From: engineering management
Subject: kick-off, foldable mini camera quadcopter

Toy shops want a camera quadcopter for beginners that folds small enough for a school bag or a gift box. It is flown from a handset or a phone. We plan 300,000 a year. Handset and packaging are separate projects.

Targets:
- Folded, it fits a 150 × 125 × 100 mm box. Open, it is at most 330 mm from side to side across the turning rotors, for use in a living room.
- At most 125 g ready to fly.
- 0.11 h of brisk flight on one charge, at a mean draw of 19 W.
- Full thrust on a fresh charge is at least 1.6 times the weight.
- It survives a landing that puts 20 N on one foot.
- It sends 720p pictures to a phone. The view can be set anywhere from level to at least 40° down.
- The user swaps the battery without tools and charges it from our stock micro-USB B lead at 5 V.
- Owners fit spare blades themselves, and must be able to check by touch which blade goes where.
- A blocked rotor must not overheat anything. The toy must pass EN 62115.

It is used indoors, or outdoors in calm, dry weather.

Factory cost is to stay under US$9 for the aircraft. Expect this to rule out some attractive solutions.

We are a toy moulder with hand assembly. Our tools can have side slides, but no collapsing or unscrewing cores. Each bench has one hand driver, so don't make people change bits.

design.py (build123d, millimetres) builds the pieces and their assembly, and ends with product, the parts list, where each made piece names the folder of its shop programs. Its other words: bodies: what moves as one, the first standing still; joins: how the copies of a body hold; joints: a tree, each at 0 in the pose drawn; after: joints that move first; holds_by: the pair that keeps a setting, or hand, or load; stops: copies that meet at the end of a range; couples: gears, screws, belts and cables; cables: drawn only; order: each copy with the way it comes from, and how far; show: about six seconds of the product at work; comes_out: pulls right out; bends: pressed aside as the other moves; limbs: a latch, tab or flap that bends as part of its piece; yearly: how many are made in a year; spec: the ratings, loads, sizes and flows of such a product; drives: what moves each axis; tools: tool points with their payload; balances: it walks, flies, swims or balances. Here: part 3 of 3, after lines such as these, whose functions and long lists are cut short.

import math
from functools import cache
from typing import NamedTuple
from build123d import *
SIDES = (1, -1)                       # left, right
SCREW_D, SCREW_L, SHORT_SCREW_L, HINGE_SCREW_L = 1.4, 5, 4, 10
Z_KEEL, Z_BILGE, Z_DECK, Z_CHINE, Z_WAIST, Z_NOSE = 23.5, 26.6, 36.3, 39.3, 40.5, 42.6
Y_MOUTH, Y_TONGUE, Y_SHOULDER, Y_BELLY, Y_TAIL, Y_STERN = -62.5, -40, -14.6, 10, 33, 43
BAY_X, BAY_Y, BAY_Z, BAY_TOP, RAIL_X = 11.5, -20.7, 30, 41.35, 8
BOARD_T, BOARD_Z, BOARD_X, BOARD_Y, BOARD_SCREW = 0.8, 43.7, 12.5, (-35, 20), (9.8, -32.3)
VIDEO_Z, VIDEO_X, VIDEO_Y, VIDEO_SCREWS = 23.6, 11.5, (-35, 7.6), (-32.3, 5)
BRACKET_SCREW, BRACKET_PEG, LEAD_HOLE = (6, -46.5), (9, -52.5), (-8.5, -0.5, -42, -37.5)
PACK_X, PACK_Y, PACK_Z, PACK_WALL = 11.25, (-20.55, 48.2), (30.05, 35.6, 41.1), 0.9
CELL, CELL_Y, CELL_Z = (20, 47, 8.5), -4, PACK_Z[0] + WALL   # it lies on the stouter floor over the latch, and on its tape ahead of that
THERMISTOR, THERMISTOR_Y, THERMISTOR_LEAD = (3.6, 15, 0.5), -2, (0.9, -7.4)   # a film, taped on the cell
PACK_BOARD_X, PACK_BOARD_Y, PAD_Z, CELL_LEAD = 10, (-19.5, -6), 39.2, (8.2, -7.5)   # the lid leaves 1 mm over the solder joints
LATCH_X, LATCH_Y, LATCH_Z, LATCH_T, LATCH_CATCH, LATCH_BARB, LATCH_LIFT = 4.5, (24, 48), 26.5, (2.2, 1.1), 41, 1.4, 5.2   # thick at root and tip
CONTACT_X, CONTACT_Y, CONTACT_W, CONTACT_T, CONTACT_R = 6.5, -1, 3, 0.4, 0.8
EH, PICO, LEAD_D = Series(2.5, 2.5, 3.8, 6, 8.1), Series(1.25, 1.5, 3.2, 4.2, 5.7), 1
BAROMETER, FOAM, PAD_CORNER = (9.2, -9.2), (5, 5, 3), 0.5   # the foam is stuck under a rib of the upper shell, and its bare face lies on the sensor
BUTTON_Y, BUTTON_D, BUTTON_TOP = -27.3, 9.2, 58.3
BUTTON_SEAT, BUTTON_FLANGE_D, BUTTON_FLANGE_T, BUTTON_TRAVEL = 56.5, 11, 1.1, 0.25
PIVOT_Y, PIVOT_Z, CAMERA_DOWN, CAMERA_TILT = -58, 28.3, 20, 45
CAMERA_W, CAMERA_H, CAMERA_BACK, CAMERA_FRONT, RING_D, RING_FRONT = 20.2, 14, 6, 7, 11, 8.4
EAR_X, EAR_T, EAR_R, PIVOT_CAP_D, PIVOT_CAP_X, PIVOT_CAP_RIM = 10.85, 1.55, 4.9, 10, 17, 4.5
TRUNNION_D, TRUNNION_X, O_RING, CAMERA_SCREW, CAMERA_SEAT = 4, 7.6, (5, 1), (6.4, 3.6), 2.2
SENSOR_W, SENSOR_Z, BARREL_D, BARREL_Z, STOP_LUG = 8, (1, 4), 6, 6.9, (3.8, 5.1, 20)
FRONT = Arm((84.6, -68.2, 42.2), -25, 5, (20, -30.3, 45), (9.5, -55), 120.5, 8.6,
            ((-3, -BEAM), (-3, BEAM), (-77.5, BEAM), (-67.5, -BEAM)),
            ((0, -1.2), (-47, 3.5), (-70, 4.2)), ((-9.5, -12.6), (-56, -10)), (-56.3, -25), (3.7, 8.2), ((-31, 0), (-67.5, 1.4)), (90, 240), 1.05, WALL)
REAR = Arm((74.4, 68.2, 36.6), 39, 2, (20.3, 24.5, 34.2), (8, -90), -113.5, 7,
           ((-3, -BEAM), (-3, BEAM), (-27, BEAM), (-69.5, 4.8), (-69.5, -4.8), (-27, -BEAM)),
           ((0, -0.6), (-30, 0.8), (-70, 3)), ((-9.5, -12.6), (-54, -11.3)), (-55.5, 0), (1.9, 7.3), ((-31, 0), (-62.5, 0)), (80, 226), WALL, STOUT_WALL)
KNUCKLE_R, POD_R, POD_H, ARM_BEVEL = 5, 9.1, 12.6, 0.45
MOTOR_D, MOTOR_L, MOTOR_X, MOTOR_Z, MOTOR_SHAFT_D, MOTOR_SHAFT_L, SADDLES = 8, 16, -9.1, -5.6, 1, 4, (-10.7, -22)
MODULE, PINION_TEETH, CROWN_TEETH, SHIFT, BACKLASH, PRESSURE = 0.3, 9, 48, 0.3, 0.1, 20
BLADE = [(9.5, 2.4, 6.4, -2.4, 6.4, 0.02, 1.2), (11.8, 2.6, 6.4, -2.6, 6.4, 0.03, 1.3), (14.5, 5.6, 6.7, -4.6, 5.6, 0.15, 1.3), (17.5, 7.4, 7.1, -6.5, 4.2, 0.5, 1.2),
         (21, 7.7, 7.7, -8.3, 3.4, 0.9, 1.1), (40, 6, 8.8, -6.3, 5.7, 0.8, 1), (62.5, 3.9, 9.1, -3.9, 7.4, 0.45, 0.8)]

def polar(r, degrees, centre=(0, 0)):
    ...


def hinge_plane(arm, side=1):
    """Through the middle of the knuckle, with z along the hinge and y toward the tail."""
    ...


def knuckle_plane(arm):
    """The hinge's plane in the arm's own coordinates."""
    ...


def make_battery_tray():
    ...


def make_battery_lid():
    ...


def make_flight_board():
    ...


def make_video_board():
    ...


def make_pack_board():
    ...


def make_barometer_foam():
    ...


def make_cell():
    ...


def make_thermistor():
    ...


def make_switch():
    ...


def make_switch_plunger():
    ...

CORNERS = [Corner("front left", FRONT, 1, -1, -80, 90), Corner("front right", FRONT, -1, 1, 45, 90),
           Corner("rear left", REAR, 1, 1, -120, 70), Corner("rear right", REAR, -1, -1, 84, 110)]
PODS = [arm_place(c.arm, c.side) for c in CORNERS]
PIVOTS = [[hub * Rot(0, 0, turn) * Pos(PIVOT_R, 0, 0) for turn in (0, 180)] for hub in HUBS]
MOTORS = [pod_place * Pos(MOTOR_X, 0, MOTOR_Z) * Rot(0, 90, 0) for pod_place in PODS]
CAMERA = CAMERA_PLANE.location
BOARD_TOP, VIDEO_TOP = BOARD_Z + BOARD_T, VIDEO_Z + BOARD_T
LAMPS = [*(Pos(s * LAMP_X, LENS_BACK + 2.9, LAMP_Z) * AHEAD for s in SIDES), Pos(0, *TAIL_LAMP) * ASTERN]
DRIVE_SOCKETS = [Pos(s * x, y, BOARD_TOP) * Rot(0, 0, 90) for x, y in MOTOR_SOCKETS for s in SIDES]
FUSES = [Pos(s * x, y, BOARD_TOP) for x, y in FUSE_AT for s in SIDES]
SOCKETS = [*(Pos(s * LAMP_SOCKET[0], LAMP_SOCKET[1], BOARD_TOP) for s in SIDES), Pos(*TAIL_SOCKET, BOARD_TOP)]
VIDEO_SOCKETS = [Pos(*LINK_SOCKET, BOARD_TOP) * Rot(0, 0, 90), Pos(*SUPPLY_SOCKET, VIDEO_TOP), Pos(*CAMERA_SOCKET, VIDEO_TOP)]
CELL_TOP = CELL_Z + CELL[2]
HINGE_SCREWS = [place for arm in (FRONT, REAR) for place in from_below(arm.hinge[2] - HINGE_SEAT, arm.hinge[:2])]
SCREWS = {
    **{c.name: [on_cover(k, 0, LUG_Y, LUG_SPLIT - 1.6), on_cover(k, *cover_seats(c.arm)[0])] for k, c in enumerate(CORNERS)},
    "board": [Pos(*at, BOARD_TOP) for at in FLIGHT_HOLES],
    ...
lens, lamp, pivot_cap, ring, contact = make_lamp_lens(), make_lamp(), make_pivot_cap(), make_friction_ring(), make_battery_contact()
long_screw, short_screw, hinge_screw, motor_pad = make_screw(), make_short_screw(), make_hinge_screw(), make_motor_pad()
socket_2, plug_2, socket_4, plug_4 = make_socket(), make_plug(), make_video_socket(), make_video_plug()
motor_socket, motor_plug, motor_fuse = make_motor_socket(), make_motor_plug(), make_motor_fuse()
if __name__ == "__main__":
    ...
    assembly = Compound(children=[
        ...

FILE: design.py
        *[CAMERA * Pos(s * (CAMERA_W / 2 + EAR_X) / 2, 0, 0) * Rot(0, 90, 0) * ring for s in SIDES],  # Friction ring
        Location() * make_battery_tray(),  # Battery tray-1
        Location() * make_battery_lid(),  # Battery lid-1
        Pos(0, CELL_Y, CELL_Z) * make_cell(),  # Cell-1
        Pos(0, THERMISTOR_Y, CELL_TOP) * make_thermistor(),  # Thermistor-1
        Pos(0, 0, PAD_Z) * Rot(0, 180, 0) * make_pack_board(),  # Pack board-1
        Pos(0, 0, BOARD_Z) * make_flight_board(),  # Flight board-1
        Pos(0, 0, VIDEO_Z) * make_video_board(),  # Video board-1
        *[Pos(s * CONTACT_X, CONTACT_Y, BOARD_Z) * Rot(0, 0, -90) * contact for s in SIDES],  # Battery contact
        Pos(*BAROMETER, BOARD_TOP) * make_barometer_foam(),  # Barometer foam-1
        Pos(0, BUTTON_Y, BOARD_TOP) * make_switch(),  # Switch-1
        Pos(0, BUTTON_Y, BOARD_TOP) * make_switch_plunger(),  # Switch plunger-1
        *[place * motor_socket for place in DRIVE_SOCKETS],  # Motor socket
        *[place * motor_plug for place in DRIVE_SOCKETS],  # Motor plug
        *[place * motor_fuse for place in FUSES],  # Motor fuse
        *[place * socket_2 for place in SOCKETS],  # Socket
        *[place * plug_2 for place in SOCKETS],  # Plug
        *[place * socket_4 for place in VIDEO_SOCKETS],  # Video socket
        *[place * plug_4 for place in VIDEO_SOCKETS],  # Video plug
        *[place * long_screw for group in SCREWS.values() for place in group],  # Screw
        *[place * hinge_screw for place in HINGE_SCREWS],  # Hinge screw
    ])


# ---------------------------------------------------------------- product

def spot(place, *point):
    return [round(v, 3) for v in (place * Pos(*point)).position]


def way(place, *direction):
    return [round(v, 5) for v in ((place * Pos(*direction)).position - place.position).normalized()]


def copies(piece, *numbers):
    return [f"{piece}-{n}" for n in numbers]


def screws(group):
    before = sum(len(places) for places in list(SCREWS.values())[:list(SCREWS).index(group)])
    return copies("Screw", *range(before + 1, before + len(SCREWS[group]) + 1))


def put(names, direction=None, travel=15):
    return {"put": [names] if isinstance(names, str) else names, **({"from": direction, "travel": travel} if direction else {})}


def made(name, material, finish, **more):
    return {name: {"folder": name.lower().replace(" ", "_"), "material": material, "finish": finish, **more}}


def cable(d, colour, *points):
    return {"d": d, "finish": f"{colour} plastic", "through": [list(p) for p in points]}


GREY, BLACK, ORANGE = "#9a9c9f plastic", "#232426 plastic", "#f47a3c plastic"
MOTOR = "coreless DC motor 8 x 16 mm 3.7 V 4 W 52000 rpm, 1 mm knurled shaft"
SWITCH, RATIO = "tact switch 5.2 x 5.2 x 1.5 mm 1.6 N 12 V 50 mA", CROWN_TEETH / PINION_TEETH
FULL_THRUST = 0.55                    # N a rotor on a full cell, about twice its share of the weight
PLUS_X, MINUS_X, PLUS_Y, MINUS_Y, PLUS_Z, MINUS_Z = [1, 0, 0], [-1, 0, 0], [0, 1, 0], [0, -1, 0], [0, 0, 1], [0, 0, -1]
ARM_NAMES = [f"{c.name.capitalize()} {what}" for what in ("arm", "cover") for c in CORNERS]
FLIGHT_SOCKETS = [*copies("Motor socket", 1, 2, 3, 4), *copies("Socket", 1, 2, 3), "Video socket-1"]
FLIGHT_PLUGS = [*copies("Motor plug", 1, 2, 3, 4), *copies("Plug", 1, 2, 3), "Video plug-1"]


def stow(c):
    return {f"{c.name} rotor": c.hand * (c.stowed - c.angle), f"{c.name} blade 1": 90, f"{c.name} blade 2": -90}


def pin(place, series, plus):
    """Where a lead enters a two-way plug. Pin 1 is plus in every socket."""
    return spot(place, -series.pitch / 2 if plus else series.pitch / 2, 0, series.top)


def motor_leads(k, c):
    """From the motor's end cap along the arm, past the screw bosses, round the hinge post and up to the board. The loop over the plug is the slack.

    The four motors are alike. Plus on the terminal at the pod's +y turns a rotor anticlockwise; plus on the other turns it clockwise.
    """
    s, knuckle, boss, leads = c.side, knuckle_plane(c.arm).origin, c.arm.screws[1], []
    on_arm = lambda x, y, z, dy=0: (f"{c.name} arm", spot(PODS[k], x, s * y, z), way(PODS[k], -1, s * dy, 0))
    in_body = lambda x, y, z, dx, dy, dz: ("body", [s * x, y, z], [s * dx, dy, dz])
    for plus, colour in zip((True, False), ("white", "black") if c.hand > 0 else ("red", "blue")):
        lane, top = s * c.hand * (1 if plus else -1), pin(DRIVE_SOCKETS[k], EH, plus)
        x, y, z, apart = s * top[0], top[1], top[2], lane * LEAD_D * 0.55
        points = [on_arm(MOTOR_X - MOTOR_L, lane * 2.2, MOTOR_Z), on_arm(c.arm.screws[0][0], lane * 3, -4.6)]
        out = sum(c.arm.notch) / 2 + c.arm.heading + 0.46 * c.arm.fold
        leaving = in_body(*polar(KNUCKLE_R + 0.5, out, c.arm.hinge), c.arm.hinge[2] + apart, *polar(1, out), 0.2)
        if c.arm is FRONT:
            points += [on_arm(boss[0] + 4, boss[1] - 3.5, knuckle.Z + apart), on_arm(*polar(2.6, 223, boss), knuckle.Z + apart, 1.08),
                       on_arm(knuckle.X + 1.4, knuckle.Y - 2.6, knuckle.Z + apart, 0.55), leaving,
                       in_body(x + 0.8 + apart, -35 + apart, z - 2.6, -0.3, 0, 1), in_body(x + 1.2 * plus - 1.2, y - 3.2, z + 3, 0, 1, 0)]
        else:
            points += [on_arm(boss[0] + 10, 2.8, -3.6 + apart), on_arm(boss[0], 2.75, -3.4 + apart), on_arm(knuckle.X + 2.2, 2.25, knuckle.Z + 0.3 + apart), leaving,
                       in_body(13.4 + apart * 0.7, 31.4 - apart * 0.8, 39.4, -0.1, 0, 1), in_body(12, 27.5 - apart, 45 - apart, -0.4, -1, 0.6),
                       in_body(x + 0.2, 23 - apart, z - 1.6, -0.1, -0.3, 1), in_body(x - 1.2 * plus, y + 3.2, z + 2.9, 0, -1, 0)]
        leads.append(cable(LEAD_D, colour, *points, ("body", top, MINUS_Z)))
    return leads


def corner_parts(k, c):
    """What one corner adds to each of the product's lists."""
    n, name, pod_place = k + 1, c.name, PODS[k]
    arm, cover, up, down = f"{name.capitalize()} arm-1", f"{name.capitalize()} cover-1", way(pod_place, 0, 0, 1), way(pod_place, 0, 0, -1)
    first = 2 * [other for other in CORNERS if other.hand == c.hand].index(c) + 1
    blades, bushes, hub_screws = copies("Blade A" if c.hand > 0 else "Blade B", first, first + 1), copies("Bush", 2 * n - 1, 2 * n), copies("Short screw", 2 * n - 1, 2 * n)
    pad, cover_screws = f"Motor pad-{n}", [*screws(name), f"Short screw-{2 * len(CORNERS) + n}"]
    motor, rotor, pinion, gear, shaft, lower, upper, cap, leaf = (f"{piece}-{n}" for piece in ("Motor", "Motor rotor", "Pinion", "Crown gear", "Rotor shaft", "Lower hub",
        "Upper hub", "Pod cap", "Detent leaf"))
    hinge, turn = hinge_plane(c.arm, c.side), math.copysign(1, c.side * c.arm.fold)
    rear = CORNERS[2 + k % 2]
    before = {**stow(c), **stow(rear), **({f"{rear.name} fold": abs(REAR.fold)} if c.arm is FRONT else {})}
    return {
        "bodies": {f"{name} arm": [arm, cover, cap, motor, pad, *bushes, *cover_screws], f"{name} motor": [rotor, pinion],
                   f"{name} rotor": [gear, shaft, lower, upper, *hub_screws], f"{name} blade 1": blades[:1], f"{name} blade 2": blades[1:]},
        # The pad is self-adhesive. Knurls, on the motor's shaft too, are drawn as plain rounds
        "joins": [*([b, arm, "press"] for b in bushes), [cap, arm, "snap"], [pad, cover, "glue"], [pinion, rotor, "press"], [gear, shaft, "press"], [lower, shaft, "press"],
                  ["Lower shell-1", leaf, "stake"]],
        "joints": [{"name": f"{name} fold", "type": "hinge", "on": "body", "moves": f"{name} arm", "at": list(hinge.origin), "axis": list(hinge.z_dir * turn),
                    "range": [0, abs(c.arm.fold)], "after": before, "holds_by": [leaf, cover], "lifted": True},
                   {"name": f"{name} rotor", "type": "hinge", "on": f"{name} arm", "moves": f"{name} rotor", "at": spot(pod_place, 0, 0, 0), "axis": way(pod_place, 0, 0, c.hand)},
                   {"name": f"{name} motor", "type": "hinge", "on": f"{name} arm", "moves": f"{name} motor", "at": spot(MOTORS[k], 0, 0, 0), "axis": way(pod_place, 1, 0, 0)},
                   *({"name": f"{name} blade {i + 1}", "type": "hinge", "on": f"{name} rotor", "moves": f"{name} blade {i + 1}", "at": spot(pivot, 0, 0, BLADE[0][2]), "axis": up,
                      "range": [-90, 90], "holds_by": "load"} for i, pivot in enumerate(PIVOTS[k]))],
        "stops": [{"joint": f"{name} fold", "at": at, "between": [arm, shell]}
                  for at, shell in ((0, "Lower shell-1"), (abs(c.arm.fold), "Tail cap-1" if c.arm is FRONT else "Lower shell-1"))],
        "couples": [{"follows": f"{name} motor", "drive": f"{name} rotor", "ratio": -c.hand * RATIO, "between": [pinion, gear]}],
        "bends": [[leaf, cover]],
        # 1 mN m at 39,000 rpm and 4.5 mN m at stall, through 48 : 9 at 88%. The rotor hovers at 5,400 rpm on 2.7 mN m
        "drives": [{"joint": f"{name} rotor", "by": [motor, rotor], "rated": 0.0047, "peak": 0.021, "speed": 43800}],
        "cables": motor_leads(k, c),
        "order": [{"group": f"{name} gear", "steps": [put(shaft), put(gear, up, 20)]},
                  {"group": f"{name} motor", "steps": [put([motor, rotor]), put(pinion, way(pod_place, 1, 0, 0), 6)]},
                  {"group": f"{name} cover", "steps": [put(cover), put(pad, up)]},
                  # The lower hub is pressed on while the arm is still open, with an anvil under the shaft's head
                  {"group": f"{name} arm", "steps": [put(arm), put(bushes[0], down), put(bushes[1], up), put(cap, up), put(f"@{name} motor", down), put(f"@{name} gear", down, 25),
                                                     put(lower, up), put(f"@{name} cover", down), put(cover_screws, down), put(blades, up), put(upper, up), put(hub_screws, up)]},
                  put(leaf, PLUS_Z, 20), put(f"@{name} arm", PLUS_Z, 50)],
    }

def gathered(key):
    return [item for k, c in enumerate(CORNERS) for item in (corner_parts(k, c)[key].items() if key == "bodies" else corner_parts(k, c)[key])]


def lamp_leads():
    """Red runs from pin 1 to the anode, which is the leg at -x on every lamp. Each has a loop, so that it can be plugged in with its cover lifted."""
    leads = []
    for lane, colour in ((-1, "red"), (1, "black")):
        for k, s in enumerate(SIDES):
            top, lift = pin(SOCKETS[k], PICO, lane < 0), s * lane * 0.4
            leads.append(cable(0.5, colour, ("body", spot(LAMPS[k], lane * 1.25, 0, -4), PLUS_Y), ("body", [s * 15, -58, 45 + lift], [-s, 0.3, 0]),
                               ("body", [s * 3, -54, 43 + lift], PLUS_Y), ("body", [s * 12, -48, 46 + lift], [s * 0.3, 1, 0.6]),
                               ("body", [top[0], top[1] - 3, 53], PLUS_Y), ("body", top, MINUS_Z)))
        top = pin(SOCKETS[2], PICO, lane < 0)
        leads.append(cable(0.5, colour, ("body", spot(LAMPS[2], lane * 1.25, 0, -4), MINUS_Y), ("body", [top[0], 28, 43.5], MINUS_Y), ("body", [top[0], 20, 54], MINUS_Y),
                           ("body", [top[0], 12, 47.5], MINUS_Y), ("body", [top[0], top[1] + 3, 53], MINUS_Y), ("body", top, MINUS_Z)))
    return leads


def service_loop(side, top):
    """45 mm of slack beside the battery bay, so that the video board is plugged in face up beside the hull and then turned over into place."""
    x = side * (BAY_X + 2.7)
    return [("body", [x - side * 4, -35.5, 33.5], [side, 0.6, 0]), ("body", [x, -27, 34], PLUS_Y), ("body", [x, -19, 34], PLUS_Y), ("body", [x, -14.8, 29.8], MINUS_Z),
            ("body", [x, -19, 25.6], MINUS_Y), ("body", [x, -24, 25.6], MINUS_Y), ("body", [x - side * 1.2, top[1] - 1, 30], [-side * 0.3, 0, 1]),
            ("body", [top[0] + side * 3.4, top[1], top[2] + 3.6], [-side, 0, 0]), ("body", top, MINUS_Z)]


def body_leads():
    link, video, camera = (spot(place, 0, 0, PICO.top) for place in VIDEO_SOCKETS)
    x, y = sum(LEAD_HOLE[:2]) / 2, sum(LEAD_HOLE[2:]) / 2
    return [
        cable(1.1, "black", ("body", link, PLUS_Z), ("body", [link[0] + 2, link[1] - 3.6, 54], [0.6, -1, 0]), ("body", [-6.3, -22, 51], MINUS_Y), ("body", [-6.8, -34, 49], [0, -1, -0.3]),
              ("body", [x - 1, y, 43], MINUS_Z), ("body", [x - 1, y, Z_DECK + 1.2], MINUS_Z), *service_loop(-1, video)),
        cable(1.1, "black", ("camera", spot(CAMERA, 0, 0, SENSOR_Z[0]), way(CAMERA, 0, 0, -1)), ("camera", spot(CAMERA, 0, 0, -CAMERA_BACK), way(CAMERA, 0, 0, -1)),
              ("body", [0, -46, 31], PLUS_Y), *service_loop(1, camera)),
        *(cable(1.15, colour, ("battery", [s * CELL_LEAD[0], CELL_Y, 35], MINUS_Y), ("battery", [s * CELL_LEAD[0], CELL_LEAD[1], PAD_Z - BOARD_T], PLUS_Z))
          for s, colour in zip(SIDES, ("red", "black"))),
        *(cable(0.3, "black", ("battery", [s * THERMISTOR_LEAD[0], THERMISTOR_Y, CELL_TOP + THERMISTOR[2] / 2], MINUS_Y),
                ("battery", [s * THERMISTOR_LEAD[0], THERMISTOR_LEAD[1], PAD_Z + 0.15], MINUS_Y)) for s in SIDES),
    ]


product = {
    "name": "Folding camera quadcopter",
    "yearly": 300000,
    "pieces": {
        **{name: entry for piece in ("Nose panel", "Tail cap", "Nose bezel", "Power button", *ARM_NAMES, "Camera bracket",
            "Camera front", "Camera back",
                                     "Pivot cap", "Battery tray", "Battery lid") for name, entry in made(piece, "ABS", GREY).items()},
        **made("Lower shell", "ABS", GREY, set=True), **made("Upper shell", "ABS", GREY, set=True),
        **made("Belly cover", "PP", GREY), **made("Grille", "ABS", BLACK), **made("Lower hub", "ABS", BLACK), **made("Upper hub", "ABS", BLACK),
        **made("Lamp lens", "PC", "#3a2c44 plastic"),
        **made("Pod cap", "ABS", "chrome", inside=BLACK),   # vacuum metallised rather than plated
        **made("Blade A", "PP", ORANGE), **made("Blade B", "PP", ORANGE),
        **made("Pinion", "PA6", "white plastic"), **made("Crown gear", "acetal (POM)", "white plastic"),
        **made("Rotor shaft", "stainless steel 304", "stainless steel"),
        **made("Detent leaf", "stainless spring steel 301", "stainless steel", flexible=True),
        **made("Battery contact", "phosphor bronze", "gold", flexible=True),
        **made("Flight board", "FR4", "green"), **made("Video board", "FR4", "green"), **made("Pack board", "FR4", "green"),
        **made("Barometer foam", "foam", "black foam"), **made("Motor pad", "rubber EPDM", "black rubber"),
        "Motor": {"bought": MOTOR, "material": "steel", "finish": "nickel", "grams": 3.1},
        "Motor rotor": {"bought": MOTOR, "material": "steel", "finish": "steel", "grams": 0.6},
        "Bush": {"bought": "oil-filled sintered bronze bush 1.5 x 4 x 2", "material": "sintered bronze", "finish": "bronze", "grams": 0.14},
        "Cell": {"bought": "lithium polymer cell 852047 3.7 V 600 mAh 25C", "material": "aluminium", "finish": "aluminium", "grams": 15},
        "Thermistor": {"bought": "NTC film thermistor 10k, 0.5 mm thick, with leads", "material": "PET", "finish": "#c98a2b plastic", "grams": 0.04},
        "Camera module": {"bought": "720p USB camera module 8 x 8 mm with lens, 3.3 V 0.3 W", "material": "glass", "finish": "#14161c plastic", "grams": 0.5},
        "Nose lamp": {"bought": "LED 3", "finish": "clear"},
        "Tail lamp": {"bought": "LED 3", "finish": "red plastic"},
        "Friction ring": {"bought": f"ORING {O_RING[0]}x{O_RING[1]}"},
        "Switch": {"bought": SWITCH, "material": "PA6", "finish": "steel", "grams": 0.06},
        "Switch plunger": {"bought": SWITCH, "material": "brass", "finish": "brass", "grams": 0.02},
        **{name: {"bought": f"keyed 1.25 mm {ways}-way {what}", "material": "PA6", "finish": "white plastic", "grams": 0.025 * ways}
           for name, ways, what in (("Socket", 2, "board socket"), ("Plug", 2, "crimp plug"), ("Video socket", 4, "board socket"), ("Video plug", 4, "crimp plug"))},
        "Motor socket": {"bought": "keyed 2.5 mm 2-way board socket JST EH 3 A", "material": "PA6", "finish": "white plastic", "grams": 0.15},
        "Motor plug": {"bought": "keyed 2.5 mm 2-way crimp plug JST EH 3 A", "material": "PA6", "finish": "white plastic", "grams": 0.16},
        "Motor fuse": {"bought": "slow-blow chip fuse 1206 2 A", "material": "FR4", "finish": "white plastic", "grams": 0.01},
        "Hinge screw": {"bought": f"TAPPING {SCREW_D}x{HINGE_SCREW_L}"},
        "Screw": {"bought": f"TAPPING {SCREW_D}x{SCREW_L}"},
        "Short screw": {"bought": f"TAPPING {SCREW_D}x{SHORT_SCREW_L}", "finish": "blackened steel"},
    },
    "bodies": {
        "body": ["Lower shell-1"],
        **dict(gathered("bodies")),
        "camera": ["Camera front-1", "Camera back-1", "Camera module-1", *copies("Pivot cap", 1, 2), *copies("Friction ring", 1, 2), *screws("camera")],
        "battery": ["Battery tray-1", "Battery lid-1", "Cell-1", "Thermistor-1", "Pack board-1"],
        "button": ["Power button-1", "Switch plunger-1"],
    },
    "joins": [
        *gathered("joins"),
        *([f"Lamp lens-{n}", "Nose bezel-1", "glue"] for n in (1, 2)), *([f"Nose lamp-{n}", f"Lamp lens-{n}", "glue"] for n in (1, 2)), ["Tail lamp-1", "Upper shell-1", "glue"],
        *([f"Pivot cap-{n}", half, "press"] for n in (1, 2) for half in ("Camera back-1", "Camera front-1")),
        # The pack is welded ultrasonically; cell and thermistor are taped in, and the foam is self-adhesive on its upper face only
        ["Battery lid-1", "Battery tray-1", "weld"], ["Cell-1", "Battery tray-1", "glue"], ["Thermistor-1", "Cell-1", "glue"], ["Barometer foam-1", "Upper shell-1", "glue"],
        *([part, "Flight board-1", "solder"] for part in (*copies("Battery contact", 1, 2), "Switch-1", *FLIGHT_SOCKETS, *copies("Motor fuse", 1, 2, 3, 4))),
        *([part, "Video board-1", "solder"] for part in copies("Video socket", 2, 3)),
        # The plugs hold by their friction locks, and come out by hand
        *([plug_name, socket_name, "press"] for plug_name, socket_name in zip(FLIGHT_PLUGS, FLIGHT_SOCKETS)), *([f"Video plug-{n}", f"Video socket-{n}", "press"] for n in (2, 3)),
    ],
    "joints": [
        *gathered("joints"),
        {"name": "camera tilt", "type": "hinge", "on": "body", "moves": "camera", "at": [0, PIVOT_Y, PIVOT_Z], "axis": PLUS_X, "range": [-CAMERA_DOWN, CAMERA_TILT - CAMERA_DOWN],
         "holds_by": ["Friction ring-1", "Camera bracket-1"]},
        {"name": "battery", "type": "slide", "on": "body", "moves": "battery", "at": [0, Y_STERN, PACK_Z[1]], "axis": PLUS_Y, "range": [0, 66], "comes_out": True,
         "after": {"latch": LATCH_LIFT}, "holds_by": ["Battery tray-1", "Lower shell-1"]},
        # The switch's dome returns the button, whose stem stands on its plunger; the two are taken as one body
        {"name": "button", "type": "slide", "on": "body", "moves": "button", "at": [0, BUTTON_Y, BUTTON_SEAT], "axis": MINUS_Z, "range": [0, BUTTON_TRAVEL],
            "holds_by": ["Switch plunger-1", "Switch-1"]},
    ],
    "limbs": [{"name": "latch", "of": "Battery tray-1", "box": [[-LATCH_X - 0.3, LATCH_Y[0] + 0.2, LATCH_Z - 2], [LATCH_X + 0.3, LATCH_Y[1] + 0.5, LATCH_Z + LATCH_T[0] + 0.3]],
               "at": [0, LATCH_Y[0], LATCH_Z + LATCH_T[0] / 2], "axis": PLUS_X, "range": [0, LATCH_LIFT]}],
    "stops": gathered("stops"),
    "couples": gathered("couples"),
    "bends": [*gathered("bends"), *([contact, other] for contact in copies("Battery contact", 1, 2) for other in ("Pack board-1", "Battery lid-1"))],
    "drives": gathered("drives"),
    "tools": [{"on": "Camera front-1", "at": spot(CAMERA, 0, 0, RING_FRONT), "payload_kg": 0}],
    "balances": True,
    # Rails. VBAT: the cell, 3.7 V, 3.3 A in a still hover and 7.5 A at full throttle, through the pack's protection switches (they open at about 12 A), its 15 A fuse,
    #   its hard gold pads and the contacts. The charger reads the thermistor on the cell.
    #   3.0 V, 200 mA: the flight board's regulator, for controller, radio, inertial sensor and barometer.
    #   3.3 V, 600 mA: the video board's regulator, for Wi-Fi and camera. A step-up converter holds 3.9 V ahead of it, down to 2.5 V of VBAT.
    # Each motor: 1.8 A at full throttle, through its own 2 A slow fuse between VBAT and pin 1, from a low-side MOSFET with a 3 A diode and a 20 milliohm shunt, over two AWG 26 leads and a keyed 3 A plug.
    #   The controller reads each shunt, starts the motors in turn, and drops all gates when one draws over 3 A for 0.1 s.
    #   So the 6.5 A of a start or a blocked rotor last 0.1 s at most, which warms contacts, leads and motor can by about 2 K.
    #   If the controller hangs or a MOSFET shorts, the motor's fuse opens within 3 s at 6 A or more, but later if the warming winding draws less.
    # Lamps: one MOSFET for all three and a resistor each, over their own leads.
    # Video board: VBAT, a serial line and an enable line over a four-core lead; the camera: 3.3 V and USB over another.
    # Stop: a long press on the button makes the controller drop all gates, which resistors hold low; pulling the pack isolates everything. No brakes or encoders.
    # A dab of glue holds each motor's leads behind its end cap and is not drawn
    "cables": [*gathered("cables"), *lamp_leads(), *body_leads()],
    # Each plug comes crimped on its lead, and goes in once the lead's part is there; the order sets the plugs with their boards
    "order": [
        put("Lower shell-1"),
        *gathered("order"),
        {"group": "flight board", "steps": [put("Flight board-1"), put(["Switch-1", "Switch plunger-1"], PLUS_Z),
                                            put([*FLIGHT_SOCKETS, *copies("Motor fuse", 1, 2, 3, 4)], PLUS_Z), put(copies("Battery contact", 1, 2), MINUS_Z)]},
        put("@flight board", PLUS_Z, 30), put(screws("board"), PLUS_Z), put(FLIGHT_PLUGS, PLUS_Z),
        {"group": "bezel", "steps": [put("Nose bezel-1"), put(copies("Lamp lens", 1, 2), MINUS_Y), put(copies("Nose lamp", 1, 2), PLUS_Y), put("Grille-1", MINUS_Y)]},
        {"group": "nose", "steps": [put("Nose panel-1"), put("@bezel", [0, -1, -1], 20), put(screws("grille"), PLUS_Y)]},
        put("@nose", PLUS_Z, 30), put([*screws("nose"), *copies("Hinge screw", 1, 2)], MINUS_Z),
        {"group": "upper shell", "steps": [put("Upper shell-1"), put(["Power button-1", "Barometer foam-1"], MINUS_Z, 30), put("Tail lamp-1", PLUS_Z), put("Tail cap-1", PLUS_Z),
                                           put(screws("tail"), MINUS_Z)]},
        put("@upper shell", PLUS_Z, 30), put([*screws("upper shell"), *copies("Hinge screw", 3, 4)], MINUS_Z, 25),
        {"group": "camera", "steps": [put("Camera front-1"), put("Camera module-1", way(CAMERA, 0, 0, -1)), put("Camera back-1", way(CAMERA, 0, 0, -1)),
                                      put(screws("camera"), way(CAMERA, 0, 0, -1)), put("Friction ring-1", PLUS_X), put("Friction ring-2", MINUS_X)]},
        {"group": "gimbal", "steps": [put("Camera bracket-1"), put("@camera", MINUS_Z, 20), put("Pivot cap-1", PLUS_X), put("Pivot cap-2", MINUS_X)]},
        put("@gimbal", MINUS_Z, 25), put(screws("bracket"), MINUS_Z),
        {"group": "video board", "steps": [put("Video board-1"), put(copies("Video socket", 2, 3), PLUS_Z), put(copies("Video plug", 2, 3), PLUS_Z)]},
        put("@video board", MINUS_Z), put("Belly cover-1", MINUS_Z, 25), put(screws("belly"), MINUS_Z),
        {"group": "pack", "steps": [put("Battery tray-1"), put("Cell-1", PLUS_Z), put(["Pack board-1", "Thermistor-1"], PLUS_Z), put("Battery lid-1", PLUS_Z)]},
        put("@pack", PLUS_Y, 70),
    ],
    "show": [
        {"move": {"button": BUTTON_TRAVEL, "camera tilt": CAMERA_TILT - CAMERA_DOWN}, "seconds": 0.6},
        {"move": {"button": 0, **{f"{c.name} rotor": 720 for c in CORNERS}}, "light": True, "seconds": 2.2, "steady": True},
        {"move": {"camera tilt": -CAMERA_DOWN, **{joint: at + 720 * joint.endswith("rotor") for c in CORNERS for joint, at in stow(c).items()}}, "seconds": 1},
        {"move": {f"{c.name} fold": abs(c.arm.fold) for c in CORNERS[2:]}, "seconds": 1},
        {"move": {f"{c.name} fold": abs(c.arm.fold) for c in CORNERS[:2]}, "seconds": 1},
    ],
    "spec": {"grams": 96, "volts": 3.7, "watts": 19, "run_hours": 0.11,
             "loads": [{"on": f"Lower hub-{n}", "newtons": FULL_THRUST, "way": PLUS_Z} for n in (1, 3)]},
}
